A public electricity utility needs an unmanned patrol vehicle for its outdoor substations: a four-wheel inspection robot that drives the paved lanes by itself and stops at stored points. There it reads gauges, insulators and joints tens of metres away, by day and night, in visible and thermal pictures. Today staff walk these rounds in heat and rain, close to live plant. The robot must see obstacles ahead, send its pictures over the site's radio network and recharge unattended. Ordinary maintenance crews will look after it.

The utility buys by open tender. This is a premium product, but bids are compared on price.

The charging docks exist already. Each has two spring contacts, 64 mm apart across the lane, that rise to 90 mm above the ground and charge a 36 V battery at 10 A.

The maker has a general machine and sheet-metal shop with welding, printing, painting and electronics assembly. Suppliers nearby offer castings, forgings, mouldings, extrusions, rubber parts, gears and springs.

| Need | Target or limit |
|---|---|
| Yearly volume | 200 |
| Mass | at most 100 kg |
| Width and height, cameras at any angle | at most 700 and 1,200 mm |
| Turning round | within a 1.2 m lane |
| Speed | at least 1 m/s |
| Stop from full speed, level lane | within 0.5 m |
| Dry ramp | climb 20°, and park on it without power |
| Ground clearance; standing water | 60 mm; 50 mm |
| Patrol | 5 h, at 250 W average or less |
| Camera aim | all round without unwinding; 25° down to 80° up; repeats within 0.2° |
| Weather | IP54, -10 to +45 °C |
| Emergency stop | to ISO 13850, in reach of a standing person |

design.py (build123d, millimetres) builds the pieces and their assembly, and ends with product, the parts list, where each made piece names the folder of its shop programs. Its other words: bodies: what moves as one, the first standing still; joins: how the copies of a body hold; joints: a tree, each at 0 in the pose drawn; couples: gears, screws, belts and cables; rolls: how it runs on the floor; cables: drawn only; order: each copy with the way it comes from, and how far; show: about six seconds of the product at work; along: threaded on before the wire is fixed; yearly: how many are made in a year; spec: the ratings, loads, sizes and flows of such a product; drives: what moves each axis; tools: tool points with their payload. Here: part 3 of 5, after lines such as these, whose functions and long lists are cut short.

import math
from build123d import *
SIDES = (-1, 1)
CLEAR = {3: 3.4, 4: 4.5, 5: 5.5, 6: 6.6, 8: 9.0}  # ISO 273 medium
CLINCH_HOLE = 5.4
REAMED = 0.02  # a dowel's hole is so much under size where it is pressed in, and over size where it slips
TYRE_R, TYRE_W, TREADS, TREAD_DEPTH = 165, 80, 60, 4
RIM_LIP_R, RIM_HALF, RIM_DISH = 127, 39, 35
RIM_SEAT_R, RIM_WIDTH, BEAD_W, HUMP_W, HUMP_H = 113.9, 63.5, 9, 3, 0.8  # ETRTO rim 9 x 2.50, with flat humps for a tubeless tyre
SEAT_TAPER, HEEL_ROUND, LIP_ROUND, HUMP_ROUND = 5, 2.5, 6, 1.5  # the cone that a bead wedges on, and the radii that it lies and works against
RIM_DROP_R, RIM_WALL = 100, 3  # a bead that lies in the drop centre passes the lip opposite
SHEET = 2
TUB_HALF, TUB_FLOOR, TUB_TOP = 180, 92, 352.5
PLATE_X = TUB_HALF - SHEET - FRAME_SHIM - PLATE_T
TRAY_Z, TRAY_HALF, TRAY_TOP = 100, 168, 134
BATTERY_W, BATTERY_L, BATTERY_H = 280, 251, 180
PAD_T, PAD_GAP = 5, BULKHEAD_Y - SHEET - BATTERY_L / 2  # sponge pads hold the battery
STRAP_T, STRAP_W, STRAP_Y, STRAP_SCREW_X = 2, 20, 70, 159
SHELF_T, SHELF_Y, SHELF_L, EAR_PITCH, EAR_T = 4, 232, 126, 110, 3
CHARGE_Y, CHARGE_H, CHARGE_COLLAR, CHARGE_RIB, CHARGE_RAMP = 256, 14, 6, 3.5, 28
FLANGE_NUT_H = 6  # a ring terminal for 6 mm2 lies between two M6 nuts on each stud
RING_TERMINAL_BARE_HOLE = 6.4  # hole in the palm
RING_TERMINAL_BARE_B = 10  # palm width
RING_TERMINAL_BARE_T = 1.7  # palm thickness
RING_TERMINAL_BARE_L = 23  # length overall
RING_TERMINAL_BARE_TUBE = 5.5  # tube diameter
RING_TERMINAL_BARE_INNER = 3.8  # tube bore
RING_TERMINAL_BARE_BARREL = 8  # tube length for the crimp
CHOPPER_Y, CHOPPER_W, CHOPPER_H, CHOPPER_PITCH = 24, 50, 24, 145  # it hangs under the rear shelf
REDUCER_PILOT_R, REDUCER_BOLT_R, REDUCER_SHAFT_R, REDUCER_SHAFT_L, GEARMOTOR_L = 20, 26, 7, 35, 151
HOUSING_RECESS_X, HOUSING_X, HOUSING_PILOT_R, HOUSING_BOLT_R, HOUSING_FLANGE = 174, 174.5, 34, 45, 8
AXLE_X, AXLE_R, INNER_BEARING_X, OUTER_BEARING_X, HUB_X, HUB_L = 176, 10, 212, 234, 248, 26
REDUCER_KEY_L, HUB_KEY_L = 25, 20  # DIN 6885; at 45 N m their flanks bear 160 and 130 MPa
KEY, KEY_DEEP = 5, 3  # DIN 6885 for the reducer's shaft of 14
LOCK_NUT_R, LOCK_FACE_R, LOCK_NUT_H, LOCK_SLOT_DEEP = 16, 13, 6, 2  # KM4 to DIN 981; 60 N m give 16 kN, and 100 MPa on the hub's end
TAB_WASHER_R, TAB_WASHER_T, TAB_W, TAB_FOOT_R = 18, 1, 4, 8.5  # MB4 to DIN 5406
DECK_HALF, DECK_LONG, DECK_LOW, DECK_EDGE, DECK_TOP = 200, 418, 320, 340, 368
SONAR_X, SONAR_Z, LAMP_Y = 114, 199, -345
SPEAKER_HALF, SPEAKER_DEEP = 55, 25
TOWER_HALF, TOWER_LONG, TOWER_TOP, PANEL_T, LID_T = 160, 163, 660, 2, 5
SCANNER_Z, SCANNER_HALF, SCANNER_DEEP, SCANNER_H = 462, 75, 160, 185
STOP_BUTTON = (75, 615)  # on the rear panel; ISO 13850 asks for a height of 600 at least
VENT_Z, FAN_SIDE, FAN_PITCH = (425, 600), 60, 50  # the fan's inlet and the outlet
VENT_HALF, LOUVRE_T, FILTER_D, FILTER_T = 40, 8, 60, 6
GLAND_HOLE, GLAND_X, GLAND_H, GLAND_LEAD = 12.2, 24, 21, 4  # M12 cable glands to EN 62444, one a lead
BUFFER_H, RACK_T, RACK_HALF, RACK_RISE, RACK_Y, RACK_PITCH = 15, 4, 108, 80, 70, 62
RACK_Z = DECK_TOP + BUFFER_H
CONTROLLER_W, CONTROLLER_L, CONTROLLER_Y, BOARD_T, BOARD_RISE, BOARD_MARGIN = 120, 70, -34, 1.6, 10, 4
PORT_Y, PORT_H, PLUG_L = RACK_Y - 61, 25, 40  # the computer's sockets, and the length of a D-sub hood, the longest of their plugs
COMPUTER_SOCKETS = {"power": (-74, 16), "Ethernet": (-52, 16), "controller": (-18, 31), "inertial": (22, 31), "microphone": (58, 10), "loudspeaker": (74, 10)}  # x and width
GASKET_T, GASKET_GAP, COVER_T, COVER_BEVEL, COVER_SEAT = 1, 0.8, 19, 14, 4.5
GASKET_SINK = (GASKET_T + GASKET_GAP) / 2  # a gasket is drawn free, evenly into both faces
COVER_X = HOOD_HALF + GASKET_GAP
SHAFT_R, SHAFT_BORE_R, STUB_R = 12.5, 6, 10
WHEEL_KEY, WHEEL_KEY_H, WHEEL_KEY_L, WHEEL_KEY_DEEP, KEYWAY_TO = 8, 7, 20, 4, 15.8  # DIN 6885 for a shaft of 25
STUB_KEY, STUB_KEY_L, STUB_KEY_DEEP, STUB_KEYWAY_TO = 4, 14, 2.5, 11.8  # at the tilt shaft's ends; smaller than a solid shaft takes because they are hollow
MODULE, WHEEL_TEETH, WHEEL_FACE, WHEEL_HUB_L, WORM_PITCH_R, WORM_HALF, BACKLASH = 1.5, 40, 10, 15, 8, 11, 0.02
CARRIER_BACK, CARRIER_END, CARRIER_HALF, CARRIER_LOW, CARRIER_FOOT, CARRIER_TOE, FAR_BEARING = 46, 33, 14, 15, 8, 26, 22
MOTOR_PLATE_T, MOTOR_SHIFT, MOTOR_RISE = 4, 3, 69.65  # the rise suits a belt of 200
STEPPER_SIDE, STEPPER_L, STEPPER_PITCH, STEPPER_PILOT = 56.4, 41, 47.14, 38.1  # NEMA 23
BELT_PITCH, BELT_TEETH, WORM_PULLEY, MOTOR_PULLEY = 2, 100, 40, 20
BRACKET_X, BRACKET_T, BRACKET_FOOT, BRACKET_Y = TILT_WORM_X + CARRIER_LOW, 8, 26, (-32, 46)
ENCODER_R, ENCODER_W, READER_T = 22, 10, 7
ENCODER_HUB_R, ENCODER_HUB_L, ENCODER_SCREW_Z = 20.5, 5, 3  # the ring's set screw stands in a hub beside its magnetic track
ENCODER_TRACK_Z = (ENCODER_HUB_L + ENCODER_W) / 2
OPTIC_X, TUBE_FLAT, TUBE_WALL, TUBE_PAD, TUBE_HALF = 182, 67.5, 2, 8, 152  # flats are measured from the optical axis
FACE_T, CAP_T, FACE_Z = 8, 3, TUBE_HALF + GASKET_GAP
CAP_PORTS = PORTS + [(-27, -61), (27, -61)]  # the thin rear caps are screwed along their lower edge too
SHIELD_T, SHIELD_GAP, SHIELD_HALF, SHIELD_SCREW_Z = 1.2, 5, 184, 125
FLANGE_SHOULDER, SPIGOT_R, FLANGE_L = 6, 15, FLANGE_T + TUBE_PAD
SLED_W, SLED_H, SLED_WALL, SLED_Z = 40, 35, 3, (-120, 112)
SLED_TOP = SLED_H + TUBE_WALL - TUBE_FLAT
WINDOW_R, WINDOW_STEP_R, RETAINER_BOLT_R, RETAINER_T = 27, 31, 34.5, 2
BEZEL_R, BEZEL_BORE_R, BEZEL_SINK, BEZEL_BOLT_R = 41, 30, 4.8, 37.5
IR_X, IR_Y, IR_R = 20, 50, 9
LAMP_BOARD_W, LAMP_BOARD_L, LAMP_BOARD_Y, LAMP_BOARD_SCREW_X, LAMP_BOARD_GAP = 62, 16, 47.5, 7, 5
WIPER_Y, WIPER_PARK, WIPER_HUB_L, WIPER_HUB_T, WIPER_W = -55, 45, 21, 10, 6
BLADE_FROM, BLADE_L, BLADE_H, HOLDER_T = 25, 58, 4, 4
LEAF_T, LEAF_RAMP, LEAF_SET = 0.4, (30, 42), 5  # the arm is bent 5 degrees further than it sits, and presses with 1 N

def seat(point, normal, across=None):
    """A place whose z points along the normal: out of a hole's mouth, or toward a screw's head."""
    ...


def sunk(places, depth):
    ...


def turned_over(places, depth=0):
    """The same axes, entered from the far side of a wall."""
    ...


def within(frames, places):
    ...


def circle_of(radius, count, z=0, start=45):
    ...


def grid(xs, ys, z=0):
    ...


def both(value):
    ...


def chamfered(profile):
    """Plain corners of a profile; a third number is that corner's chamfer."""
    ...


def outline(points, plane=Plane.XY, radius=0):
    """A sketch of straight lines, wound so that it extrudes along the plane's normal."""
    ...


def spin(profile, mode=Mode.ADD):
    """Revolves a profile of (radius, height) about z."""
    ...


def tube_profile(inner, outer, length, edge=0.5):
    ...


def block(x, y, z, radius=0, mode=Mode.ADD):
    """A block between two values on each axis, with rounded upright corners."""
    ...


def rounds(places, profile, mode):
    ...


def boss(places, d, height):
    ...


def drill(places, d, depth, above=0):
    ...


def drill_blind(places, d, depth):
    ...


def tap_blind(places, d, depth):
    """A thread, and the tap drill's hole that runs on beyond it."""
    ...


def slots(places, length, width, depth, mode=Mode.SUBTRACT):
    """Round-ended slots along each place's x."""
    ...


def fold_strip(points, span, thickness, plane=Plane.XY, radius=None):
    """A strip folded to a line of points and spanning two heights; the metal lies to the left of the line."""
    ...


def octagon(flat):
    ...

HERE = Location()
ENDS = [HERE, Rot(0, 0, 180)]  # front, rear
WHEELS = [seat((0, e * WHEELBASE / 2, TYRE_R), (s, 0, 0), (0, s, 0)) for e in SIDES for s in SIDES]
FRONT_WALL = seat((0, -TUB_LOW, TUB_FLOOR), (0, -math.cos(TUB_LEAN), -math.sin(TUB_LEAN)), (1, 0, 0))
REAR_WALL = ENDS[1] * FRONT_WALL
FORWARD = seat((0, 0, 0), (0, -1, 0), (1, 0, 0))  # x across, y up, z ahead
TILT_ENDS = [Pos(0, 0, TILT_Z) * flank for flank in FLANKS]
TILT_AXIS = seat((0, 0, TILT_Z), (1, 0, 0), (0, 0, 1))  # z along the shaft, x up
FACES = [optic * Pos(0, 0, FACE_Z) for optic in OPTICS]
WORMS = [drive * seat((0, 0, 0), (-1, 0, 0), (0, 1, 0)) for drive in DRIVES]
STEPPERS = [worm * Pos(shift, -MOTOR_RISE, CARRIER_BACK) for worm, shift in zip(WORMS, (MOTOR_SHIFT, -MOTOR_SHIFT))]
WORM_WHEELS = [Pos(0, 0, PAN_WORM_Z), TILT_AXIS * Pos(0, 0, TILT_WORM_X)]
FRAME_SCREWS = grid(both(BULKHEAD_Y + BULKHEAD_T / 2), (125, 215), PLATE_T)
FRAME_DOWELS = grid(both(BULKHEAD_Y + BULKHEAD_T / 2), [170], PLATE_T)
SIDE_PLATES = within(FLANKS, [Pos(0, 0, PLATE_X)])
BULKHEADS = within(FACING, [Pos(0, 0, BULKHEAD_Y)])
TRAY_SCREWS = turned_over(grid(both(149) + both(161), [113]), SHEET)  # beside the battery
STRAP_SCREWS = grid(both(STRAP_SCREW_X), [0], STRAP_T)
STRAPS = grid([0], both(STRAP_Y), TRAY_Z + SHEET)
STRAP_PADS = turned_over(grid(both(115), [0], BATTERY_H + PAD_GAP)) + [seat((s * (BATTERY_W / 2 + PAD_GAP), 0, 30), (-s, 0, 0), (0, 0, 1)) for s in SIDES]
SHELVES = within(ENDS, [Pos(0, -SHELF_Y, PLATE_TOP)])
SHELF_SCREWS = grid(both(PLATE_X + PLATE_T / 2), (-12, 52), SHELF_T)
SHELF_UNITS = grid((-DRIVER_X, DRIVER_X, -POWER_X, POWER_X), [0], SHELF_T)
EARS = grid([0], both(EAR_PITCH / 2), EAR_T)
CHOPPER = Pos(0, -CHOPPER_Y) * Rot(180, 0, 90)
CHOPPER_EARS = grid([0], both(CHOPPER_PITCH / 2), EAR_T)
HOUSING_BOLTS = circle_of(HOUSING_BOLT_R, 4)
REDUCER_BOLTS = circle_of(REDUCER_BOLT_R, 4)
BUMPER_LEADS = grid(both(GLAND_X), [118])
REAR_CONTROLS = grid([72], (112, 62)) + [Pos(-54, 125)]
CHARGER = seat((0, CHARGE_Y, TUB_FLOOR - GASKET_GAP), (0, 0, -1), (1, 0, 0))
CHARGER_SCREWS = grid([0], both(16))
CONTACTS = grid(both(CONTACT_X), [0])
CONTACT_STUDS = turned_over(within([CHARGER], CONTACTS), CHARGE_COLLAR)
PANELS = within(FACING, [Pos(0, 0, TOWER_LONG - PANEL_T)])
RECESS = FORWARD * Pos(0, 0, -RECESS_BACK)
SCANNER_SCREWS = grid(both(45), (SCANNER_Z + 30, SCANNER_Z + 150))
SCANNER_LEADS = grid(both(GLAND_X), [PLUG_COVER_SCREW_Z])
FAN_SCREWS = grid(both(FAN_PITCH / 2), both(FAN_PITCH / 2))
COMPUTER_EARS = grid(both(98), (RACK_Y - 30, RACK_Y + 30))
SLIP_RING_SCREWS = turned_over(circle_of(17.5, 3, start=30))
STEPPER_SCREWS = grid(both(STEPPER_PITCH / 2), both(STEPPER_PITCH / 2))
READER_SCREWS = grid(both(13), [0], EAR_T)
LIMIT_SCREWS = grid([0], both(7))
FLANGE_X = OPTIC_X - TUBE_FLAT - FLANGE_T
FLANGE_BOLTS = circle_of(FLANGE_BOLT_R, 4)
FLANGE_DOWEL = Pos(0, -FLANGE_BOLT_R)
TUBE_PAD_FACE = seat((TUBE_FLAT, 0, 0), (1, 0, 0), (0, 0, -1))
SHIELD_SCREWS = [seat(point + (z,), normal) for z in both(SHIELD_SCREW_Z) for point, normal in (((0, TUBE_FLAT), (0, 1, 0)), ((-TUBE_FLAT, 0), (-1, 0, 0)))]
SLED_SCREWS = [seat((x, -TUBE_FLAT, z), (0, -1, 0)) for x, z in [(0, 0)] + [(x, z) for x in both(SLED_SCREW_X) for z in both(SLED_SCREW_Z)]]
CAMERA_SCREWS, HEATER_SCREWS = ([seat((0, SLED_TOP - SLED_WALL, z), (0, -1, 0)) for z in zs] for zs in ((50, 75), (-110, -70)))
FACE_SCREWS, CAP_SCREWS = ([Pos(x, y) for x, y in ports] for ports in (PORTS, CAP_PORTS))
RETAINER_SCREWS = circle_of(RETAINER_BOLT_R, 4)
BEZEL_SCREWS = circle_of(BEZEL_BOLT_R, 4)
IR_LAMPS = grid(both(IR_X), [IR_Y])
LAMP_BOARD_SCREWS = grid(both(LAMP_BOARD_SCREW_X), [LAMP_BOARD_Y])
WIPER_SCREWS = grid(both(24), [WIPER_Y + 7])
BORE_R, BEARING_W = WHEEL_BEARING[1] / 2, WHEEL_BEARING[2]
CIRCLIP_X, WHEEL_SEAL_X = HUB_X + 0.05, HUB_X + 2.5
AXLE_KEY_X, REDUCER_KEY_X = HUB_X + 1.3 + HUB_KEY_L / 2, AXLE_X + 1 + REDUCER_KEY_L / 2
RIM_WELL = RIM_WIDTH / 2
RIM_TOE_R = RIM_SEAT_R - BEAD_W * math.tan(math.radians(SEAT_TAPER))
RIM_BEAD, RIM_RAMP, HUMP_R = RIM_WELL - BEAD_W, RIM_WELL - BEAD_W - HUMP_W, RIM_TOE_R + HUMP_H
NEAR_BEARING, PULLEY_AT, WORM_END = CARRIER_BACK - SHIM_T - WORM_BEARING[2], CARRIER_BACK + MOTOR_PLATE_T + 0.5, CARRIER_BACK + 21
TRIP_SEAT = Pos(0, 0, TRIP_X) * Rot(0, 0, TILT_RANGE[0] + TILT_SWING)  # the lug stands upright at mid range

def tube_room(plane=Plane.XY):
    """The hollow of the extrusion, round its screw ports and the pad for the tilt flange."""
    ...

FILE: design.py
def make_camera_tube():
    with BuildPart() as tube:
        extrude(outline(octagon(TUBE_FLAT), radius=3), TUBE_HALF, both=True)
        extrude(tube_room(), TUBE_HALF, both=True, mode=Mode.SUBTRACT)
        tap_blind(within([HERE, Rot(0, 180, 0)], sunk(CAP_SCREWS, -TUBE_HALF)), 3, 9)
        rounds([TUBE_PAD_FACE], [(0, 0), (SPIGOT_R + 0.8, 0), (SPIGOT_R, -0.8), (SPIGOT_R, -TUBE_PAD), (0, -TUBE_PAD)], Mode.SUBTRACT)
        drill(within([TUBE_PAD_FACE], FLANGE_BOLTS), 5, TUBE_PAD)
        drill_blind([TUBE_PAD_FACE * FLANGE_DOWEL], 4 + REAMED, 7)
        tap_blind(SHIELD_SCREWS, 4, 7.5)
        drill(SLED_SCREWS, CLEAR[3], TUBE_WALL)
    return tube.part


def make_housing_gasket():
    with BuildPart() as gasket:
        extrude(outline(octagon(TUBE_FLAT), radius=3), GASKET_T)
        with BuildSketch():
            Polygon(*octagon(TUBE_FLAT - 4), align=None)
            with Locations(*CAP_PORTS):
                Circle(5, mode=Mode.SUBTRACT)
        extrude(amount=GASKET_T, mode=Mode.SUBTRACT)
        drill(sunk(CAP_SCREWS, -GASKET_T), CLEAR[3], GASKET_T)
    return gasket.part


def make_sunshield():
    corners = octagon(TUBE_FLAT + SHIELD_GAP + SHIELD_T)
    with BuildPart() as shield:
        fold_strip([(corners[1][0] - 7, corners[1][1] + 7), *corners[2:5], (corners[4][0], -12)], both(SHIELD_HALF), SHIELD_T)
        drill(sunk(SHIELD_SCREWS, -SHIELD_GAP - SHIELD_T), CLEAR[4], SHIELD_T)
    return shield.part


def make_rear_cap():
    with BuildPart() as cap:
        extrude(outline(octagon(TUBE_FLAT), radius=3), CAP_T)
        drill(sunk(CAP_SCREWS, -CAP_T), CLEAR[3], CAP_T)
    return cap.part


def faceplate_blank():
    with BuildPart() as plate:
        extrude(outline(octagon(TUBE_FLAT), radius=3), FACE_T)
        chamfer(plate.faces().sort_by(Axis.Z)[-1].edges(), 1)
        drill(sunk(FACE_SCREWS, -FACE_T), 6.5, 3)
        drill(sunk(FACE_SCREWS, -FACE_T), CLEAR[3], FACE_T)
    return plate.part


def make_visible_faceplate():
    with BuildPart() as plate:
        add(faceplate_blank())
        drill([Pos(0, 0, FACE_T)], 2 * WINDOW_R, FACE_T)
        drill(turned_over([HERE]), 2 * WINDOW_STEP_R, FACE_T / 2)
        drill(sunk(IR_LAMPS, -FACE_T), 2 * IR_R, FACE_T)
        drill([Pos(0, WIPER_Y, FACE_T)], 5.1, FACE_T)
        drill(turned_over([Pos(0, WIPER_Y)]), 7.5, 2)  # for the wiper shaft's O-ring
        tap_blind(turned_over(RETAINER_SCREWS + LAMP_BOARD_SCREWS + WIPER_SCREWS), 3, 5)
    return plate.part


def make_thermal_faceplate():
    with BuildPart() as plate:
        add(faceplate_blank())
        drill([Pos(0, 0, FACE_T)], 2 * BEZEL_BORE_R, FACE_T)
        drill([Pos(0, 0, FACE_T)], 2 * BEZEL_R + 0.2, BEZEL_SINK)
        drill(turned_over(BEZEL_SCREWS), CLEAR[3], FACE_T - BEZEL_SINK)
    return plate.part


BEZEL = [(34.5, 0), (BEZEL_R, 0, 0.5), (BEZEL_R, 7.5, 1), (BEZEL_BORE_R, 7.5, 2), (BEZEL_BORE_R, 3), (34.5, 3)]


def make_bezel():
    """Clamps the germanium window on its gasket."""
    with BuildPart() as bezel:
        spin(BEZEL)
        tap_blind(turned_over(BEZEL_SCREWS), 3, 4.8)
    return bezel.part

def make_bezel_gasket():
    """Lies under both the window and the bezel's screws"""
    with BuildPart() as gasket:
        boss([HERE], 2 * BEZEL_R + 0.2, GASKET_T)
        drill([Pos(0, 0, GASKET_T)], 2 * BEZEL_BORE_R, GASKET_T)
        drill(sunk(BEZEL_SCREWS, -GASKET_T), 3.2, GASKET_T)
    return gasket.part


def make_window_retainer():
    with BuildPart() as ring:
        spin([(WINDOW_R - 1, 0), (RETAINER_BOLT_R + 4, 0), (RETAINER_BOLT_R + 4, RETAINER_T), (WINDOW_R - 1, RETAINER_T)])
        drill(sunk(RETAINER_SCREWS, -RETAINER_T), CLEAR[3], RETAINER_T)
    return ring.part


def make_sled():
    """Box tube that carries camera and heater"""
    low = SLED_TOP - SLED_H
    with BuildPart() as sled:
        block(both(SLED_W / 2), (low, SLED_TOP), SLED_Z)
        block(both(SLED_W / 2 - SLED_WALL), (low + SLED_WALL, SLED_TOP - SLED_WALL), SLED_Z, mode=Mode.SUBTRACT)
        drill(sunk(SLED_SCREWS, TUBE_WALL), 3, SLED_WALL)
        drill(CAMERA_SCREWS + HEATER_SCREWS, CLEAR[4], SLED_WALL)
        drill(sunk(CAMERA_SCREWS + HEATER_SCREWS, SLED_WALL - SLED_H), 9, SLED_WALL)  # screw and driver pass here
        drill([seat((s * SLED_W / 2, low + SLED_H / 2, z), (s, 0, 0)) for s in SIDES for z in range(-90, 91, 30)], 20, SLED_WALL)  # the heater's air passes here
    return sled.part


def make_lamp_board():
    with BuildPart() as board:
        block(both(LAMP_BOARD_W / 2), both(LAMP_BOARD_L / 2), (0, BOARD_T))
        drill(grid(both(LAMP_BOARD_SCREW_X), [0], BOARD_T), 3.2, BOARD_T)
    return board.part


def make_lamp_heat_sink():
    """Stands between the emitters and leads their heat into the faceplate"""
    with BuildPart() as sink:
        block(both(2 * LAMP_BOARD_SCREW_X), both(LAMP_BOARD_L / 2), (0, LAMP_BOARD_GAP), 2)  # the insulating heat-transfer tape on it is left out
        drill(grid(both(LAMP_BOARD_SCREW_X), [0], LAMP_BOARD_GAP), CLEAR[3], LAMP_BOARD_GAP)
    return sink.part


WIPER_SET_SCREW = seat((-6, 0, 3.5), (-1, 0, 0))
HUB_LOW, LEAF_HIGH, LEAF_LOW = FACE_T + 1, FACE_T + 1 + WIPER_HUB_T, FACE_T + BLADE_H + HOLDER_T
BLADE_MIDDLE = BLADE_FROM + BLADE_L / 2
LEAF_ROOT_SCREWS, LEAF_TIP_SCREWS = grid((10, 17), [0], LEAF_HIGH), grid((BLADE_MIDDLE - 3.5, BLADE_MIDDLE + 3.5), [0], LEAF_LOW)
LEAF_SCREWS = sunk(LEAF_ROOT_SCREWS + LEAF_TIP_SCREWS, -LEAF_T)


def make_wiper_hub():
    """x along the arm; z = 0 lies on the faceplate's back, as for arm, holder and blade."""
    with BuildPart() as hub:
        with BuildSketch(Plane.XY.offset(HUB_LOW)) as plan:
            Circle(6)
            with Locations((WIPER_HUB_L / 2, 0)):
                SlotOverall(WIPER_HUB_L, 8)
            fillet(plan.vertices().filter_by(lambda v: 4.2 < v.X < 6 and abs(v.Y) > 1), 3.5)
        extrude(amount=WIPER_HUB_T)
        drill([Pos(0, 0, LEAF_HIGH)], 5 + REAMED, WIPER_HUB_T)
        drill(LEAF_ROOT_SCREWS, 3, WIPER_HUB_T)
        drill([Pos(0, 0, HUB_LOW) * WIPER_SET_SCREW], 3, 5)
    return hub.part


def make_wiper_arm():
    """A leaf spring, as it sits with the blade on the glass."""
    with BuildPart() as arm:
        fold_strip([(6, LEAF_HIGH), (LEAF_RAMP[0], LEAF_HIGH), (LEAF_RAMP[1], LEAF_LOW), (BLADE_MIDDLE + 7.5, LEAF_LOW)], both(WIPER_W / 2), LEAF_T, Plane.XZ, 4 * LEAF_T)
        drill(LEAF_SCREWS, 3.2, LEAF_T)
    return arm.part


def make_blade_holder():
    with BuildPart() as holder:
        block((BLADE_FROM, BLADE_FROM + BLADE_L), both(WIPER_W / 2), (LEAF_LOW - HOLDER_T, LEAF_LOW), 1)
        drill(LEAF_TIP_SCREWS, 3, HOLDER_T)
    return holder.part


# ---------------------------------------------------------------- standard parts

def hexagon(flats, span, mode=Mode.ADD):
    corner = flats / math.sqrt(3)
    extrude(outline([(corner * math.cos(k * math.pi / 3), corner * math.sin(k * math.pi / 3)) for k in range(6)], Plane.XY.offset(span[0])), span[1] - span[0], mode=mode)


def shank(d, length):
    return [(0, -length), (d / 2, -length, min(0.12 * d, 0.6))]


def make_cap_screw(d, length):
    head, key = {3: (5.5, 2.5), 4: (7, 3), 5: (8.5, 4), 6: (10, 5), 8: (13, 6)}[d]
    with BuildPart() as screw:
        spin(shank(d, length) + [(d / 2, 0), (head / 2, 0), (head / 2, d, d / 10), (0, d)])
        hexagon(key, (0.45 * d, d), Mode.SUBTRACT)
    return screw.part


def make_washer_screw(d, length):
    """A cap screw whose captive washer lies on z = 0."""
    with BuildPart() as screw:
        add(make_cap_screw(d, length).moved(Pos(0, 0, 1)))
        boss([HERE], 2 * d, 1)
    return screw.part


def make_button_screw(d, length):
    head, key = {3: (5.7, 2), 4: (7.6, 2.5), 5: (9.5, 3), 8: (14, 5)}[d]
    high = 0.55 * d
    with BuildPart() as screw:
        with BuildSketch(Plane.XZ):
            with BuildLine():
                Polyline((0.62 * key, high), (0, high), *chamfered(shank(d, length) + [(d / 2, 0)]), (head / 2, 0), (head / 2, 0.15 * high))
                RadiusArc((head / 2, 0.15 * high), (0.62 * key, high), -0.6 * head)
            make_face()
        revolve(axis=Axis.Z)
        hexagon(key, (0.4 * high, high), Mode.SUBTRACT)
    return screw.part


def make_countersunk_screw(d, length):
    with BuildPart() as screw:
        spin(shank(d, length) + [(d / 2, -0.62 * d), (1.12 * d, 0), (0, 0)])
        hexagon({4: 2.5, 5: 3, 6: 4}[d], (-0.44 * d, 0), Mode.SUBTRACT)
    return screw.part


def make_set_screw(d, length):
    with BuildPart() as screw:
        spin(shank(d, length) + [(d / 2, 0), (0, 0)])
        hexagon(d / 2, (-min(0.65 * d, length / 2), 0), Mode.SUBTRACT)
    return screw.part


def make_thumb_screw():
    with BuildPart() as screw:
        spin(shank(4, 12) + [(2, 0), (4, 0), (4, 4), (8, 4, 0.5), (8, 10, 1.5), (0, 10)])
        drill(circle_of(8.3, 16, 10), 1.6, 6)
    return screw.part


def make_nut(d, flats, height, collar=0):
    with BuildPart() as nut:
        hexagon(flats, (0, height))
        if collar:
            spin([(0, height), (flats * 0.47, height), (flats * 0.4, height + collar), (0, height + collar)])
        drill([Pos(0, 0, height + collar)], d, height + collar)
    return nut.part


def make_ring(inner, outer, length, edge=0.2):
    """Spacers and inserts, by their diameters."""
    with BuildPart() as ring:
        spin(tube_profile(inner / 2, outer / 2, length, edge))
    return ring.part


def make_ring_nut():
    with BuildPart() as nut:
        spin(tube_profile(SHAFT_R, 16.5, 4, 0.3))
        with Locations(*circle_of(16.5, 6, 2)):
            Box(3.6, 3.5, 4, mode=Mode.SUBTRACT)
    return nut.part


def make_lock_nut():
    with BuildPart() as nut:
        spin([(AXLE_R, 0), (LOCK_FACE_R, 0), (LOCK_NUT_R, 1.7), (LOCK_NUT_R, LOCK_NUT_H, 0.4), (AXLE_R, LOCK_NUT_H)])
        with Locations(*circle_of(LOCK_NUT_R, 4, LOCK_NUT_H / 2, 0)):
            Box(2 * LOCK_SLOT_DEEP, TAB_W, LOCK_NUT_H, mode=Mode.SUBTRACT)
    return nut.part


def make_tab_washer():
    """Its inner tab stands in the axle's slot, and the outer one at -y is bent up into a slot of the nut."""
    width, root, tabs = TAB_W - 0.3, LOCK_NUT_R - LOCK_SLOT_DEEP + 0.1, 11
    with BuildPart() as washer:
        with BuildSketch():
            Circle(LOCK_FACE_R)
            with Locations(*circle_of(TAB_WASHER_R - 3, tabs, start=270)[1:]):
                Rectangle(6, width)
            Circle(AXLE_R + 0.05, mode=Mode.SUBTRACT)
            with Locations((0, TAB_FOOT_R + 1.5), (0, 1.5 - root - TAB_WASHER_T)):
                Rectangle(width, 3)
        extrude(amount=TAB_WASHER_T)
        block(both(width / 2), (-root - TAB_WASHER_T, -root), (0, TAB_WASHER_R - root))
    return washer.part


def make_flanged_nut(flange, thick, height):
    """M6, on a flange or on a captive washer."""
    with BuildPart() as nut:
        hexagon(10, (0, height))
        spin([(0, 0), (flange / 2, 0), (flange / 2, thick), (5, thick + 0.6), (0, thick + 0.6)])
        drill([Pos(0, 0, height)], 6, height)
    return nut.part


def make_ring_terminal_bare_lug():
    end = RING_TERMINAL_BARE_L - RING_TERMINAL_BARE_B / 2
    with BuildPart() as lug:
        with BuildSketch():
            Circle(RING_TERMINAL_BARE_B / 2)
            with Locations((RING_TERMINAL_BARE_B / 4, 0)):
                Rectangle(RING_TERMINAL_BARE_B / 2 + 0.2, RING_TERMINAL_BARE_B)
            Circle(RING_TERMINAL_BARE_HOLE / 2, mode=Mode.SUBTRACT)
        extrude(amount=RING_TERMINAL_BARE_T)
        with BuildSketch(Plane.YZ.offset(RING_TERMINAL_BARE_B / 2)):  # the flat palm opens into the tube
            with Locations((0, RING_TERMINAL_BARE_T / 2)):
                RectangleRounded(RING_TERMINAL_BARE_B, RING_TERMINAL_BARE_T, 0.2 * RING_TERMINAL_BARE_T)
        with BuildSketch(Plane.YZ.offset(end - RING_TERMINAL_BARE_BARREL)):
            with Locations((0, RING_TERMINAL_BARE_TUBE / 2)):
                RectangleRounded(RING_TERMINAL_BARE_TUBE, RING_TERMINAL_BARE_TUBE, RING_TERMINAL_BARE_TUBE / 2 - 0.02)  # as good as round
        loft()
        with BuildSketch(Plane.YZ.offset(end - RING_TERMINAL_BARE_BARREL)):
            with Locations((0, RING_TERMINAL_BARE_TUBE / 2)):
                Circle(RING_TERMINAL_BARE_TUBE / 2)
        extrude(amount=RING_TERMINAL_BARE_BARREL)
        with BuildSketch(Plane.YZ.offset(end)):
            with Locations((0, RING_TERMINAL_BARE_TUBE / 2)):
                Circle(RING_TERMINAL_BARE_INNER / 2)
        extrude(amount=-RING_TERMINAL_BARE_BARREL, mode=Mode.SUBTRACT)
        with Locations((end - RING_TERMINAL_BARE_BARREL + 1.3, 0, RING_TERMINAL_BARE_TUBE)):
            Cylinder(0.8, RING_TERMINAL_BARE_TUBE, mode=Mode.SUBTRACT)  # to see that the wire is home
    return lug.part


def make_clinch_nut():
    with BuildPart() as nut:
        spin([(2, -0.9), (CLINCH_HOLE / 2, -0.9), (CLINCH_HOLE / 2, 0), (3.95, 0), (3.95, 2), (2, 2)])
    return nut.part


def make_insert():
    with BuildPart() as insert:
        spin([(2, -6), (2.5, -6), (2.5, 0), (2, 0)])
    return insert.part


def make_standoff(d, flats, length, stud):
    with BuildPart() as post:
        hexagon(flats, (0, length))
        boss(turned_over([HERE]), d, stud)
        drill([Pos(0, 0, length)], d, 2 * d)
    return post.part


def make_dowel(d, length):
    with BuildPart() as pin:
        spin([(0, 0), (d / 2, 0, 0.5), (d / 2, length, 0.5), (0, length)])
    return pin.part


def make_key(width, height, length):
    with BuildPart() as key:
        slots([Pos(0, 0, height)], length, width, height, Mode.ADD)
    return key.part


def race(size):
    return (size[0] + 0.32 * (size[1] - size[0])) / 2


def make_inner_ring(size):
    with BuildPart() as ring:
        spin([(size[0] / 2, 0, 0.3), (race(size), 0), (race(size), size[2]), (size[0] / 2, size[2], 0.3)])
    return ring.part


def make_outer_ring(size):
    """With its balls and seals."""
    inner, outer, width = race(size) + 0.05, size[1] / 2, size[2]
    lip = outer - 0.16 * (size[1] - size[0])
    with BuildPart() as ring:
        spin([(inner, 0.3), (lip, 0.3), (lip, 0), (outer, 0, 0.3), (outer, width, 0.3), (lip, width), (lip, width - 0.3), (inner, width - 0.3)])
    return ring.part


def make_lip_seal(d, outer, width):
    """The air side lies on z = 0."""
    r, h = d / 2, (outer - d) / 2
    with BuildPart() as seal:
        spin([(r + a * h, b * width) for a, b in ((0.93, 0), (1, 0.1), (1, 0.9), (0.93, 1), (0.74, 1), (0.72, 0.28))]
             + [(r + a * width, b * width) for a, b in ((0.3, 0.28), (0.36, 0.8), (0.25, 0.95), (0, 0.72), (0.2, 0.28), (0, 0.1), (0.22, 0))])
    return seal.part


def make_o_ring(bore, cord):
    with BuildPart() as ring:
        Torus((bore + cord) / 2, cord / 2)
    return ring.part


def make_circlip(groove, band, thick, gap):
    """band is negative for a ring in a bore; the gap lies at -y."""
    with BuildPart() as ring:
        with BuildSketch():
            with Locations((0, 0.25 * abs(band) * (band > 0))):
                Circle(groove / 2 + 0.75 * max(band, 0))
            with Locations((0, -0.25 * abs(band) * (band < 0))):
                Circle(groove / 2 + 0.75 * min(band, 0), mode=Mode.SUBTRACT)
            eyes = [(x, -math.sqrt((groove / 2 + 0.75 * band) ** 2 - x * x)) for x in both(gap / 2 + 2.2)]
            with Locations(*eyes):
                Circle(0.7 * abs(band))
                Circle(0.3 * abs(band), mode=Mode.SUBTRACT)
            with Locations((0, -groove / 2)):
                Rectangle(gap - 2, 16, mode=Mode.SUBTRACT)
        extrude(amount=thick)
    return ring.part


def make_grommet(hole, bore):
    lip, r = 0.58 * hole, hole / 2
    with BuildPart() as grommet:
        spin([(bore / 2, 2, 0.8), (lip, 2, 1), (lip, 0), (r, 0), (r, -SHEET), (lip, -SHEET), (lip, -SHEET - 2, 1), (bore / 2, -SHEET - 2, 0.8)])
    return grommet.part


def make_buffer():
    with BuildPart() as buffer:
        spin([(2, 0), (7.5, 0), (7.5, 1.5), (6.8, BUFFER_H / 2), (7.5, BUFFER_H - 1.5), (7.5, BUFFER_H), (2, BUFFER_H), (2, BUFFER_H - 6), (0, BUFFER_H - 6), (0, 6), (2, 6)])
    return buffer.part


# ---------------------------------------------------------------- bought units of the chassis

def make_tyre():
    """Five rows of staggered blocks, the middle three chevrons, on a round-shouldered carcass."""
    half, base = TYRE_W / 2, TYRE_R - TREAD_DEPTH
    crown = [(base - 8, 34), (base - 2.8, 23), (base, 7.5)]
    wall, lip, roll = (141, half), (RIM_LIP_R - LIP_ROUND * (1 - math.sqrt(3) / 2), RIM_WELL + LIP_ROUND / 2), (RIM_LIP_R - LIP_ROUND, RIM_WELL)
    heel, toe = (RIM_SEAT_R - 0.4, RIM_WELL), (RIM_TOE_R - 0.4, RIM_BEAD)  # the beads sit tight on their seats
    flip = lambda p: (p[0], -p[1])
    pitch = 2 * math.pi * TYRE_R / TREADS
    blocks = []
    for row in range(-2, 3):
        z, lean, wide = 14.8 * row, (0, 10, 25)[abs(row)] * math.copysign(1, row), 6.3
        long, point = pitch / 2 - 1.7, 4 * (abs(row) < 2)
        plan = [(-long, -wide), (long, -wide), (long + point, 0), (long, wide), (-long, wide), (point - long, 0)] if point else [(-long, -wide), (long, -wide), (long, wide), (-long, wide)]
        top = seat((TYRE_R - (0, 1.3, 6)[abs(row)], 0, z), (math.cos(math.radians(lean)), 0, math.sin(math.radians(lean))), (0, 1, 0))
        lug = Solid.extrude(outline([(x - point / 2, y) for x, y in plan]).face(), (0, 0, -TREAD_DEPTH - 1.5)).moved(top)
        blocks += [lug.rotate(Axis.Z, 360 * (k + row % 2 / 2) / TREADS) for k in range(TREADS)]
    with BuildPart() as tyre:
        with BuildSketch(Plane.XZ):
            with BuildLine():
                Polyline(*[flip(p) for p in crown], *crown[::-1])
                ThreePointArc(crown[0], wall, lip)
                RadiusArc(lip, roll, LIP_ROUND)
                Polyline(roll, heel, toe, flip(toe), flip(heel), flip(roll))
                RadiusArc(flip(roll), flip(lip), LIP_ROUND)
                ThreePointArc(flip(lip), flip(wall), flip(crown[0]))
            section = make_face()
            fillet(section.vertices().filter_by(lambda v: abs(v.X - heel[0]) < 0.01), HEEL_ROUND + 1)
            add(outline([(122, -25), (150, -31), (150, 31), (122, 25)], radius=10), mode=Mode.SUBTRACT)  # the air
            with Locations((RIM_SEAT_R, 0)):
                Rectangle(40, 2 * RIM_BEAD, mode=Mode.SUBTRACT)  # open to the rim between the beads
        revolve(axis=Axis.Z)
        add(blocks, clean=False)
    return tyre.part


def make_valve():
    with BuildPart() as valve:
        spin([(0, -RIM_WALL - 2.5), (7.5, -RIM_WALL - 2.5, 1), (7.5, -RIM_WALL), (6.1, -RIM_WALL), (6.1, 0.2), (7, 0.6), (5.5, 7), (3, 14), (3, 18), (4.5, 18), (4.5, 27, 1), (0, 27)])
    return valve.part


def make_reducer():
    """Planetary, frame 60: pilot 40, four M5 on a circle of 52."""
    with BuildPart() as case:
        spin([(REDUCER_SHAFT_R + 0.1, -12), (REDUCER_SHAFT_R + 0.1, 3), (REDUCER_PILOT_R - 0.01, 3, 0.5), (REDUCER_PILOT_R - 0.01, 0), (30, 0, 0.5), (30, -20), (29.5, -20.5),
              (30, -21), (30, -58), (0, -58), (0, -12)])
        block(both(30), both(30), (-68, -58), 6)
        drill(REDUCER_BOLTS, 5, 10)
    return case.part


def make_reducer_shaft():
    with BuildPart() as shaft:
        spin([(0, -11.9), (REDUCER_SHAFT_R, -11.9), (REDUCER_SHAFT_R, REDUCER_SHAFT_L, 0.7), (0, REDUCER_SHAFT_L)])
        slots([seat((0, REDUCER_SHAFT_R, REDUCER_KEY_X - PLATE_X), (0, 1, 0), (0, 0, 1))], REDUCER_KEY_L, KEY - 0.02, KEY_DEEP)  # P9
    return shaft.part


def make_wheel_motor():
    with BuildPart() as motor:
        extrude(outline([(x, y, 7) for x, y in ((-30, -30), (30, -30), (30, 30), (-30, 30))], Plane.XY.offset(-123)), 55)
        for x in SIDES:
            for y in (-14, -7, 0, 7, 14):
                block(sorted((x * 28, x * 31)), (y - 1.5, y + 1.5), (-117, -74), mode=Mode.SUBTRACT)
        block(both(10), (30, 41), (-118, -96), 2)  # power and brake plug
    return motor.part


def make_brake_encoder():
    with BuildPart() as end:
        spin([(0, -123), (28, -123), (28, -141), (25, -141), (25, -GEARMOTOR_L, 2), (0, -GEARMOTOR_L)])
        block(both(8), (20, 36), (1 - GEARMOTOR_L, -142), 2)  # encoder plug
    return end.part


def make_battery():
    with BuildPart() as pack:
        block(both(BATTERY_W / 2), both(BATTERY_L / 2), (0, BATTERY_H))
        fillet(pack.edges(), 4)
        for x in both(105):  # two sunk handles
            block((x - 27, x + 27), both(50), (BATTERY_H - 30, BATTERY_H), 8, Mode.SUBTRACT)
            block((x - 6, x + 6), both(50), (BATTERY_H - 8, BATTERY_H))
        block((-25, 25), (-15, 15), (BATTERY_H, BATTERY_H + 16), 3)  # two-pole power socket
        block((45, 65), (-8, 8), (BATTERY_H, BATTERY_H + 10), 2)  # data socket of the protection circuit
    return pack.part


def make_battery_pad():
    with BuildPart() as pad:
        block(both(20), both(STRAP_W / 2), (0, PAD_T))
    return pad.part


def eared_case(width, length, height, ears=EARS):
    """A case on a base with two screw ears."""
    block(both(width / 2), both(ears[-1].position.Y + 6), (0, EAR_T), 3)
    block(both(width / 2), both(length / 2), (0, height), 3)
    drill(ears, CLEAR[4], EAR_T)


def make_motor_driver():
    with BuildPart() as driver:
        eared_case(70, 96, 28)
        block((-30, 30), (34, 46), (28, 38), 1)  # motor, brake and encoder terminals, and those of the stop line
        block((-30, 30), (-46, -34), (28, 38), 1)  # supply and CAN
        for x in range(-24, 25, 8):
            block((x - 1, x + 1), both(28), (28, 35))
    return driver.part


def make_chopper():
    with BuildPart() as unit:
        eared_case(CHOPPER_W, 128, CHOPPER_H - 6, CHOPPER_EARS)
        for x in range(-20, 21, 8):
            block((x - 1, x + 1), both(60), (0, CHOPPER_H))
        block((0, CHOPPER_W / 2 + 5), both(8), (4, 14), 1)  # socket for the drive bus
    return unit.part


def make_converter():
    with BuildPart() as unit:
        eared_case(62, 96, 22)
        for x in range(-24, 25, 8):
            block((x - 1, x + 1), both(32), (22, 30))
        for y in both(41):
            block(both(14), (y - 5, y + 5), (22, 32), 1)
    return unit.part


def make_contactor():
    with BuildPart() as unit:
        eared_case(48, 60, 12)
        boss([HERE], 42, 50)
        boss(grid(both(11), [0], 50), 8, 9)
    return unit.part


def make_fuse_block():
    with BuildPart() as unit:
        eared_case(56, 94, 24)
        for y in range(-25, 26, 10):
            block(both(10), (y - 2.5, y + 2.5), (24, 34), 1)
        boss(grid(both(18), both(38), 24), 8, 9)
    return unit.part


def panel_part(front, behind, d=22):
    """A threaded barrel behind the panel, and the part's own outline in front of it."""
    with BuildPart() as part:
        spin([(0, -behind), (d / 2, -behind, 0.8), (d / 2, 0), *front])
    return part.part


def gland(d):
    """The groove for a 1.5 O-ring under a panel part's flange."""
    return [(d / 2, 1.2), (d / 2 + 2, 1.2), (d / 2 + 2, 0)]


def make_cable_gland():
    """Tightened on its lead."""
    with BuildPart() as body:
        add(panel_part([*gland(12), (9, 0), (9, 2), (6.2, 2), (6.2, 6), (7.2, 6), (7.2, GLAND_H, 2.5), (0, GLAND_H)], 8, 12))
        hexagon(15, (2, 5))
        hexagon(15, (6, 13))
        drill([Pos(0, 0, GLAND_H)], GLAND_LEAD, GLAND_H + 8)
    return body.part


def make_stop_button():
    return panel_part([*gland(22), (15, 0), (15, 9), (10, 9), (10, 16), (20, 16), (20, 23), (15, 28), (0, 30)], 42)


def make_power_button():
    return panel_part([*gland(22), (14, 0), (14, 2.5, 1), (9, 2.5), (9, 2), (0, 2)], 32)


def make_charge_socket():
    return panel_part([*gland(22), (14, 0), (14, 3), (12, 3), (12, 14, 1.5), (0, 14)], 20)


def make_loudspeaker():
    """A square case whose perforated front lies in a raised frame."""
    with BuildPart() as case:
        add(panel_part([*gland(22), (20, 0), (20, 2), (0, 2)], 16))
        block(both(SPEAKER_HALF), both(SPEAKER_HALF), (2, SPEAKER_DEEP), 10)
        fillet(case.faces().sort_by(Axis.Z)[-1].edges(), 4)
        block(both(SPEAKER_HALF - 14), both(SPEAKER_HALF - 14), (SPEAKER_DEEP - 2, SPEAKER_DEEP), 4, Mode.SUBTRACT)
        drill(grid(range(-32, 33, 8), range(-32, 33, 8), SPEAKER_DEEP - 2), 4, 2)
    return case.part


def make_sonar():
    return panel_part([(13.5, 0), (13.5, 3, 1.2), (8.5, 3), (8.5, 1), (0, 1)], 24, 18)


def make_sonar_face():
    with BuildPart() as face:
        boss([Pos(0, 0, 1)], 17, 1.8)
    return face.part


def make_lamp_base():
    return panel_part([*gland(22), (25.5, 0), (25.5, 14, 1), (0, 14)], 16)


def make_lamp_dome():
    with BuildPart() as dome:
        with BuildSketch(Plane.XZ):
            with BuildLine():
                Polyline((0, 40), (0, 14), (24.5, 14), (24.5, 17))
                TangentArc((24.5, 17), (0, 40), tangent=(-0.06, 1))
            make_face()
        revolve(axis=Axis.Z)
    return dome.part


def make_antenna():
    coil = lambda z: [(1.2, z), (2.5, z), (2.5, z + 16), (1.2, z + 16)]
    return panel_part([*gland(12), (9, 0), (9, 22), (7.5, 22), (7.5, 42), (3, 56), (1.2, 56), *coil(110), *coil(180), (1.2, 258), (2.5, 258), (2.5, 268, 1), (0, 268)], 14, 12)


def make_microphone():
    return panel_part([(4.5, 0), (4.5, 1.2, 0.5), (1.5, 1.2), (1.5, 0.4), (0, 0.4)], 9, 6)


def scanner_plan(inset, back, z):
    """The scanner from above: straight sides and a bowed front."""
    half, corner = SCANNER_HALF - inset, inset + 34 - SCANNER_DEEP
    with BuildSketch(Plane.XY.offset(z)) as plan:
        with BuildLine():
            Polyline((half, corner), (half, back), (-half, back), (-half, corner))
            ThreePointArc((-half, corner), (0, inset - SCANNER_DEEP), (half, corner))
        make_face()
        fillet(plan.vertices().group_by(Axis.Y)[0], 22)
    return plan.sketch


def make_scanner():
    """The case; its back lies on y = 0."""
    with BuildPart() as case:
        extrude(scanner_plan(0, 0, 0), 72)
        extrude(scanner_plan(0, 0, SCANNER_H - 7), 7)
        block(both(SCANNER_HALF), (-76, 0), (0, SCANNER_H))
        with BuildSketch(Plane.XZ.offset(SCANNER_DEEP + 1)):  # the display's recess
            with BuildLine():
                Spline((-52, 0), (-38, 8), (-24, 24), (0, 27), (24, 24), (38, 8), (52, 0))
                Line((52, 0), (-52, 0))
            make_face()
        extrude(amount=-18, mode=Mode.SUBTRACT)
        with BuildSketch(Plane.XZ.offset(78)):  # the seam between the case's front and back
            with Locations((0, SCANNER_H / 2)):
                Rectangle(2 * SCANNER_HALF, SCANNER_H)
                Rectangle(2 * SCANNER_HALF - 2, SCANNER_H - 2, mode=Mode.SUBTRACT)
        extrude(amount=0.8, mode=Mode.SUBTRACT)
        pads = [seat((s * SCANNER_HALF, -70, z), (s, 0, 0), (0, 0, 1)) for s in SIDES for z in (22, SCANNER_H - 14)]  # its side fixings, which stay unused
        slots(pads, 20, 10, 1)
        drill(pads, 5, 8)
        display = FORWARD * Pos(0, 0, SCANNER_DEEP - 17)
        boss(within([display], grid((-14, -6, 2), (8, 17))), 4, 1.5)  # status lamps
        block((-30, -21), (15.5 - SCANNER_DEEP, 17 - SCANNER_DEEP), (3, 16))  # digit display
        boss(turned_over(grid((-GLAND_X, 0, GLAND_X), [-24])), 15, 16)  # power, Ethernet and signal plugs
        drill(turned_over(within([FORWARD * Pos(0, -SCANNER_Z)], SCANNER_SCREWS)), 6, 10)
    return case.part


def make_scanner_window():
    with BuildPart() as hood:
        extrude(scanner_plan(2, -76, 72), 22)
        extrude(scanner_plan(2, -76, 152), SCANNER_H - 7 - 152)
        with Locations((0, -88, 123)):
            Cone(67, 57, 58)
        block(both(SCANNER_HALF), (-76, 0), (0, SCANNER_H), mode=Mode.SUBTRACT)
        block(both(SCANNER_HALF - 2), (-84, -76), (72, 153))
        screws = within([FORWARD], grid(both(45), [83], SCANNER_DEEP - 17))
        drill(sunk(screws, -10), 6, 10)
        boss(screws, 5, 2)
    return hood.part


def make_scanner_cap():
    """Covers the service socket beside the display."""
    with BuildPart() as cap:
        boss([FORWARD * Pos(20, 14, SCANNER_DEEP - 17)], 15, 12)
    return cap.part


def make_fan():
    with BuildPart() as fan:
        block(both(FAN_SIDE / 2), both(FAN_SIDE / 2), (0, 15), 4)
        spin([(13, 0), (28.5, 0), (28.5, 15), (13, 15)], Mode.SUBTRACT)
        with Locations(*[place * Rot(35, 0, 0) for place in circle_of(20, 7, 6.5)]):
            Box(15.5, 13, 1)
        with Locations(*circle_of(21, 4, 14)):
            Box(18, 3, 2)
        drill(sunk(FAN_SCREWS, -15), 4, 15)
    return fan.part


def make_filter_mat():
    with BuildPart() as mat:
        boss([HERE], FILTER_D, GASKET_GAP + FILTER_T)
    return mat.part


def make_computer():
    with BuildPart() as unit:
        block(both(104), (RACK_Y - 38, RACK_Y + 38), (0, EAR_T), 3)
        block(both(90), (RACK_Y - 58, RACK_Y + 58), (0, 42), 4)
        for x in range(-84, 85, 12):
            block((x - 1.5, x + 1.5), (RACK_Y - 54, RACK_Y + 54), (42, 55))
        for x, width in COMPUTER_SOCKETS.values():
            block((x - width / 2, x + width / 2), (PORT_Y, RACK_Y - 58), (PORT_H - 7, PORT_H + 7))
        drill(sunk(COMPUTER_EARS, -EAR_T), CLEAR[4], EAR_T)
    return unit.part


SOCKET_PITCH = 16


def make_rack_unit(width, length, height, sockets):
    with BuildPart() as unit:
        eared_case(width, length, height)
        for k in range(sockets):
            y = SOCKET_PITCH * (k - (sockets - 1) / 2)
            block(both(8), (y - 7, y + 7), (height, height + 4))
    return unit.part


# ---------------------------------------------------------------- bought units of the head

def make_slip_ring():
    """Capsule type: its flange lies below z = 0."""
    with BuildPart() as case:
        spin([(0, -2.5), (22, -2.5), (22, 0), (11, 0), (11, 42), (5.1, 42), (5.1, 6), (0, 6)])
        drill(sunk(SLIP_RING_SCREWS, -2.5), CLEAR[3], 2.5)
    return case.part


def make_slip_ring_rotor():
    """Its sleeve rises through the spindle."""
    with BuildPart() as rotor:
        spin([(0, 6.05), (5.05, 6.05), (5.05, 50), (0, 50)])
    return rotor.part


def make_stepper():
    half = STEPPER_SIDE / 2
    with BuildPart() as motor:
        extrude(outline([(x, y, 4) for x, y in ((-half, -half), (half, -half), (half, half), (-half, half))]), -STEPPER_L)
        slots([place * Pos(5, 0) for place in circle_of(STEPPER_PITCH / math.sqrt(2), 4, -5)], 19.6, 9.6, STEPPER_L)
        boss([HERE], STEPPER_PILOT, 1.6)
        drill([Pos(0, 0, 1.6)], 6.45, 30)
        drill(STEPPER_SCREWS, 4, 5)
    return motor.part


def make_stepper_shaft():
    with BuildPart() as shaft:
        spin([(0, -28.35), (3.175, -28.35), (3.175, 21, 0.4), (0, 21)])
        block((2.675, 4), both(4), (6, 21), mode=Mode.SUBTRACT)
    return shaft.part


PULLEY_HUB, PULLEY_FACE, PULLEY_SCREW_Z = 7, 7, 3.5
BELT_Z = PULLEY_AT + PULLEY_HUB + 1 + PULLEY_FACE / 2


def pitch_radius(teeth):
    return teeth * BELT_PITCH / (2 * math.pi)


def make_pulley(teeth, bore, hub):
    tip, low = pitch_radius(teeth) - 0.254, PULLEY_HUB + 1
    with BuildPart() as pulley:
        spin([(bore / 2, 0), (hub / 2, 0), (hub / 2, PULLEY_HUB), (tip + 1.9, PULLEY_HUB), (tip + 1.9, low), (tip, low), (tip, low + PULLEY_FACE),
              (tip + 1.9, low + PULLEY_FACE), (tip + 1.9, low + PULLEY_FACE + 1), (bore / 2, low + PULLEY_FACE + 1)])
        drill(circle_of(tip - 0.15, teeth, low + PULLEY_FACE), 1.2, PULLEY_FACE)
        drill([seat((hub / 2, 0, PULLEY_SCREW_Z), (1, 0, 0))], 3, hub / 2)
    return pulley.part


def make_belt():
    """Round the worm's pulley at the origin and the motor's along +x."""
    big, small, span = pitch_radius(WORM_PULLEY), pitch_radius(MOTOR_PULLEY), math.hypot(MOTOR_SHIFT, MOTOR_RISE)
    lean = math.asin((big - small) / span)

    def loop(out):
        a, b = [(x + (r + out) * math.sin(lean), (r + out) * math.cos(lean)) for x, r in ((0, big), (span, small))]
        return Wire([Edge.make_line((a[0], -a[1]), (b[0], -b[1])), Edge.make_three_point_arc((b[0], -b[1]), (span + small + out, 0), b),
                     Edge.make_line(b, a), Edge.make_three_point_arc(a, (-big - out, 0), (a[0], -a[1]))])

    land = loop(-0.254)
    with BuildPart() as belt:
        extrude(Face(loop(0.376), [land]), 3, both=True)
        boss([Pos(land.position_at((k + 0.5) / BELT_TEETH)) * Pos(0, 0, -3) for k in range(BELT_TEETH)], 1.1, 6)
    return belt.part


ENCODER_SET_SCREW = seat((-ENCODER_HUB_R, 0, ENCODER_SCREW_Z), (-1, 0, 0))


def make_encoder_ring():
    with BuildPart() as ring:
        spin([(SHAFT_R, 0, 0.5), (ENCODER_HUB_R, 0, 0.5), (ENCODER_HUB_R, ENCODER_HUB_L), (ENCODER_R, ENCODER_HUB_L), (ENCODER_R, ENCODER_W), (SHAFT_R, ENCODER_W, 0.5)])
        drill([ENCODER_SET_SCREW], 3, ENCODER_HUB_R - SHAFT_R + 1)
    return ring.part


def make_encoder_reader():
    with BuildPart() as reader:
        block(both(17), both(READER_T / 2), (0, EAR_T), 1)
        block(both(9), both(READER_T / 2), (0, BRACKET_X - ENCODER_R - 0.5), 1)
        drill(READER_SCREWS, CLEAR[3], EAR_T)
    return reader.part


def make_limit_sensor():
    with BuildPart() as sensor:
        block((-6.5, 6), both(11), (0, 4), 1)
        block((-6.5, 6), both(3.5), (0, 10), 1)
        drill(sunk(LIMIT_SCREWS, -4), CLEAR[3], 4)
    return sensor.part


def make_zoom_camera():
    with BuildPart() as camera:
        block(both(26), both(-SLED_TOP), (25, 136), 4)
        spin([(0, 136), (23, 136), (23, FACE_Z - 3), (20, FACE_Z - 3), (19, FACE_Z - 6), (0, FACE_Z - 4)])
        block(both(21), both(21), (8, 25), 2)  # video encoder
        drill(sunk(CAMERA_SCREWS, SLED_WALL), 4, 7)
    return camera.part

def make_thermal_camera():
    with BuildPart() as camera:
        block(both(29), both(-SLED_TOP), (20, 90), 5)
        spin([(0, 90), (22, 90), (22, 108), (28, 116), (28, FACE_Z - 4), (25, FACE_Z - 4), (24, FACE_Z - 8), (0, FACE_Z - 5)])
        block(both(21), both(21), (8, 20), 2)  # video encoder
        drill(sunk(CAMERA_SCREWS, SLED_WALL), 4, 7)
    return camera.part


def make_heater():
    with BuildPart() as heater:
        block(both(20), (SLED_TOP, SLED_TOP + 9), (-120, -60))
        for x in range(-18, 19, 6):
            block((x - 1, x + 1), (SLED_TOP, SLED_TOP + 40), (-104, -60))
        block(both(20), (SLED_TOP, SLED_TOP + 49), (-120, -105), 3)  # fan
        drill([Pos(0, SLED_TOP + 29, -105)], 36, 15)
        drill(sunk(HEATER_SCREWS, SLED_WALL), 4, 7)
    return heater.part


def make_visible_window():
    """Stepped, so that the wiper runs onto it from the faceplate."""
    with BuildPart() as glass:
        spin([(0, 0), (WINDOW_STEP_R - 0.2, 0), (WINDOW_STEP_R - 0.2, 2.8), (WINDOW_R - 0.1, 2.8), (WINDOW_R - 0.1, FACE_T, 0.3), (0, FACE_T)])
    return glass.part


def make_thermal_window():
    with BuildPart() as disc:
        boss([HERE], 68.6, 3)
    return disc.part


def make_lamp_holder():
    with BuildPart() as holder:
        spin([(5.5, 0), (IR_R - 0.05, 0), (IR_R - 0.05, FACE_T, 0.3), (5.5, FACE_T)])
    return holder.part


def make_lamp_lens():
    with BuildPart() as lens:
        spin([(0, 1), (5.5, 1), (5.5, FACE_T - 2), (3.5, FACE_T - 0.8), (0, FACE_T - 0.3)])
    return lens.part


def make_wiper_drive():
    """Gearmotor, crank and park switch in one case, behind z = 0."""
    with BuildPart() as drive:
        block(both(17), (WIPER_Y - 8, WIPER_Y + 15), (-38, 0), 3)
        block(both(29), (WIPER_Y + 2, WIPER_Y + 12), (-4, 0), 3)
        drill(WIPER_SCREWS, CLEAR[3], 4)
        drill([Pos(0, WIPER_Y)], 5.1, 12)
    return drive.part


def make_wiper_shaft():
    with BuildPart() as shaft:
        spin([(0, -11.95), (2.49, -11.95), (2.49, LEAF_HIGH, 0.4), (0, LEAF_HIGH)])
        block((-3, -2), both(3), (HUB_LOW, LEAF_HIGH), mode=Mode.SUBTRACT)
    return shaft.part


def make_wiper_blade():
    """A back with a thin lip that folds over as it sweeps; the arm's force shortens it by 0.02."""
    half = [(WIPER_W / 2 - 1, BLADE_H), (WIPER_W / 2 - 1, BLADE_H - 0.8), (0.4, BLADE_H - 1), (0.25, -0.02)]
    with BuildPart() as blade:
        extrude(outline([(s * y, FACE_T + z) for s in SIDES for y, z in half[::s]], Plane.YZ.offset(BLADE_FROM)), BLADE_L)
    return blade.part


# ---------------------------------------------------------------- where each copy stands

NECK = Pos(0, 0, TOWER_TOP)
RACK = Pos(0, 0, RACK_Z + RACK_T)
UPPER_RACK = RACK * Pos(0, 0, RACK_RISE + RACK_T)
CONTROLLER = UPPER_RACK * Pos(0, CONTROLLER_Y, BOARD_RISE)
VENTS = within(PANELS[1:], grid([0], VENT_Z, PANEL_T))
GLANDS = turned_over(within([FRONT_WALL], BUMPER_LEADS) + within([RECESS], SCANNER_LEADS), SHEET)  # their dome nuts are tightened from inside
COVERS = within(TILT_ENDS, [Pos(0, 0, COVER_X)])
FLANGES = within(TILT_ENDS, [Pos(0, 0, FLANGE_X)])
TRIP = TILT_AXIS * TRIP_SEAT
ENCODER_RINGS = [WORM_WHEELS[0] * Pos(0, 0, WHEEL_FACE / 2), TILT_AXIS * Pos(0, 0, BRACKET_X + BRACKET_T / 2 - ENCODER_TRACK_Z)]
WORM_PULLEYS, MOTOR_PULLEYS = within(WORMS, [Pos(0, 0, PULLEY_AT)]), within(STEPPERS, [Pos(0, 0, PULLEY_AT - CARRIER_BACK)])
LAMP_BOARD = FACES[0] * Pos(0, LAMP_BOARD_Y, -LAMP_BOARD_GAP - BOARD_T)
BEZEL_SEAT = FACES[1] * Pos(0, 0, FACE_T - BEZEL_SINK + GASKET_GAP)
PANEL_PARTS = within([REAR_WALL], REAR_CONTROLS) + [PANELS[1] * Pos(*STOP_BUTTON, PANEL_T), Pos(0, LAMP_Y, DECK_TOP)]
KEY_TOP, STUB_KEY_TOP = SHAFT_R - WHEEL_KEY_DEEP + WHEEL_KEY_H, STUB_R - STUB_KEY_DEEP + STUB_KEY


def outward(x):
    return within(WHEELS, [Pos(0, 0, x)])


def on_shaft(z, floor=SHAFT_R - WHEEL_KEY_DEEP):
    return seat((floor, 0, z), (1, 0, 0), (0, 0, 1))


def pulley_screw(radius):
    return seat((radius, 0, PULLEY_SCREW_Z), (1, 0, 0))


def placed(name, piece):
    return [piece.moved(place) for place in PLACES[name]]


PLACES = {
    # tub and frame
    "Tub floor": [HERE],
    "Tub front": [HERE],
    "Tub rear": ENDS[1:],
    "Side rail": ENDS,
    "End rail": ENDS,
    "Side plate": SIDE_PLATES,
    "Bulkhead": BULKHEADS,
    "Frame dowel": sunk(within(SIDE_PLATES, FRAME_DOWELS), 16),
    "Frame screw": within(SIDE_PLATES, FRAME_SCREWS),
    "Frame shim": outward(TUB_HALF - SHEET),
    "Battery tray": [HERE],
    "Tray screw": within(BULKHEADS, TRAY_SCREWS),
    "Tray nut": turned_over(within(STRAPS, STRAP_SCREWS), STRAP_T + SHEET),
    "Battery": [Pos(0, 0, TRAY_Z + SHEET)],
    "Battery strap": STRAPS,
    "Strap screw": within(STRAPS, STRAP_SCREWS),
    "Battery pad": within(BULKHEADS, turned_over(grid(both(55), [118]), SHEET)) + within(STRAPS, STRAP_PADS),
    "Drive shelf": SHELVES,
    "Shelf screw": within(SHELVES, SHELF_SCREWS),
    "Motor driver": within(SHELVES, SHELF_UNITS[:2]),
    "Converter 24 V": [SHELVES[0] * SHELF_UNITS[2]],
    "Converter 12 V": [SHELVES[0] * SHELF_UNITS[3]],
    "Contactor": [SHELVES[1] * SHELF_UNITS[2]],
    "Fuse block": [SHELVES[1] * SHELF_UNITS[3]],
    "Unit screw": within(within(SHELVES, SHELF_UNITS), EARS),
    "Brake chopper": [SHELVES[1] * CHOPPER],
    "Chopper screw": within([SHELVES[1] * CHOPPER], CHOPPER_EARS),
    "Charge block": [CHARGER],
    "Charge contact": within([CHARGER], sunk(CONTACTS, -CHARGE_H)),
    "Charge gasket": sunk([CHARGER], GASKET_SINK),
    "Contact O-ring": within([CHARGER], sunk(CONTACTS, 0.6 - CHARGE_H)),
    "Charge block screw": turned_over(within([CHARGER], CHARGER_SCREWS), GASKET_GAP + SHEET),
    "Contact nut": CONTACT_STUDS,
    "Contact lug": within(CONTACT_STUDS, [seat((0, 0, FLANGE_NUT_H + RING_TERMINAL_BARE_T), (0, 0, -1), (0, 1, 0))]),
    "Lug nut": sunk(CONTACT_STUDS, -FLANGE_NUT_H - RING_TERMINAL_BARE_T),
    # wheel drives
    "Wheel reducer": outward(PLATE_X),
    "Wheel motor": outward(PLATE_X),
    "Wheel brake and encoder": outward(PLATE_X),
    "Reducer shaft": outward(PLATE_X),
    "Reducer key": within(WHEELS, [seat((0, REDUCER_SHAFT_R - KEY_DEEP, REDUCER_KEY_X), (0, 1, 0), (0, 0, 1))]),
    "Reducer screw": within(outward(HOUSING_RECESS_X), REDUCER_BOLTS),
    "Wheel housing": outward(HOUSING_X),
    "Housing O-ring": outward(TUB_HALF + 0.8),
    "Housing screw": within(outward(TUB_HALF + HOUSING_FLANGE), HOUSING_BOLTS),
    "Wheel bearing outer ring": [wheel * Pos(0, 0, x) for wheel in WHEELS for x in (INNER_BEARING_X, OUTER_BEARING_X)],
    "Wheel bearing inner ring": [wheel * Pos(0, 0, x) for wheel in WHEELS for x in (INNER_BEARING_X, OUTER_BEARING_X)],
    "Housing spacer": outward(INNER_BEARING_X + BEARING_W),
    "Axle spacer": outward(INNER_BEARING_X + BEARING_W),
    "Housing circlip": outward(CIRCLIP_X),
    "Wheel seal": turned_over(outward(WHEEL_SEAL_X + 7)),
    "Axle": outward(AXLE_X),
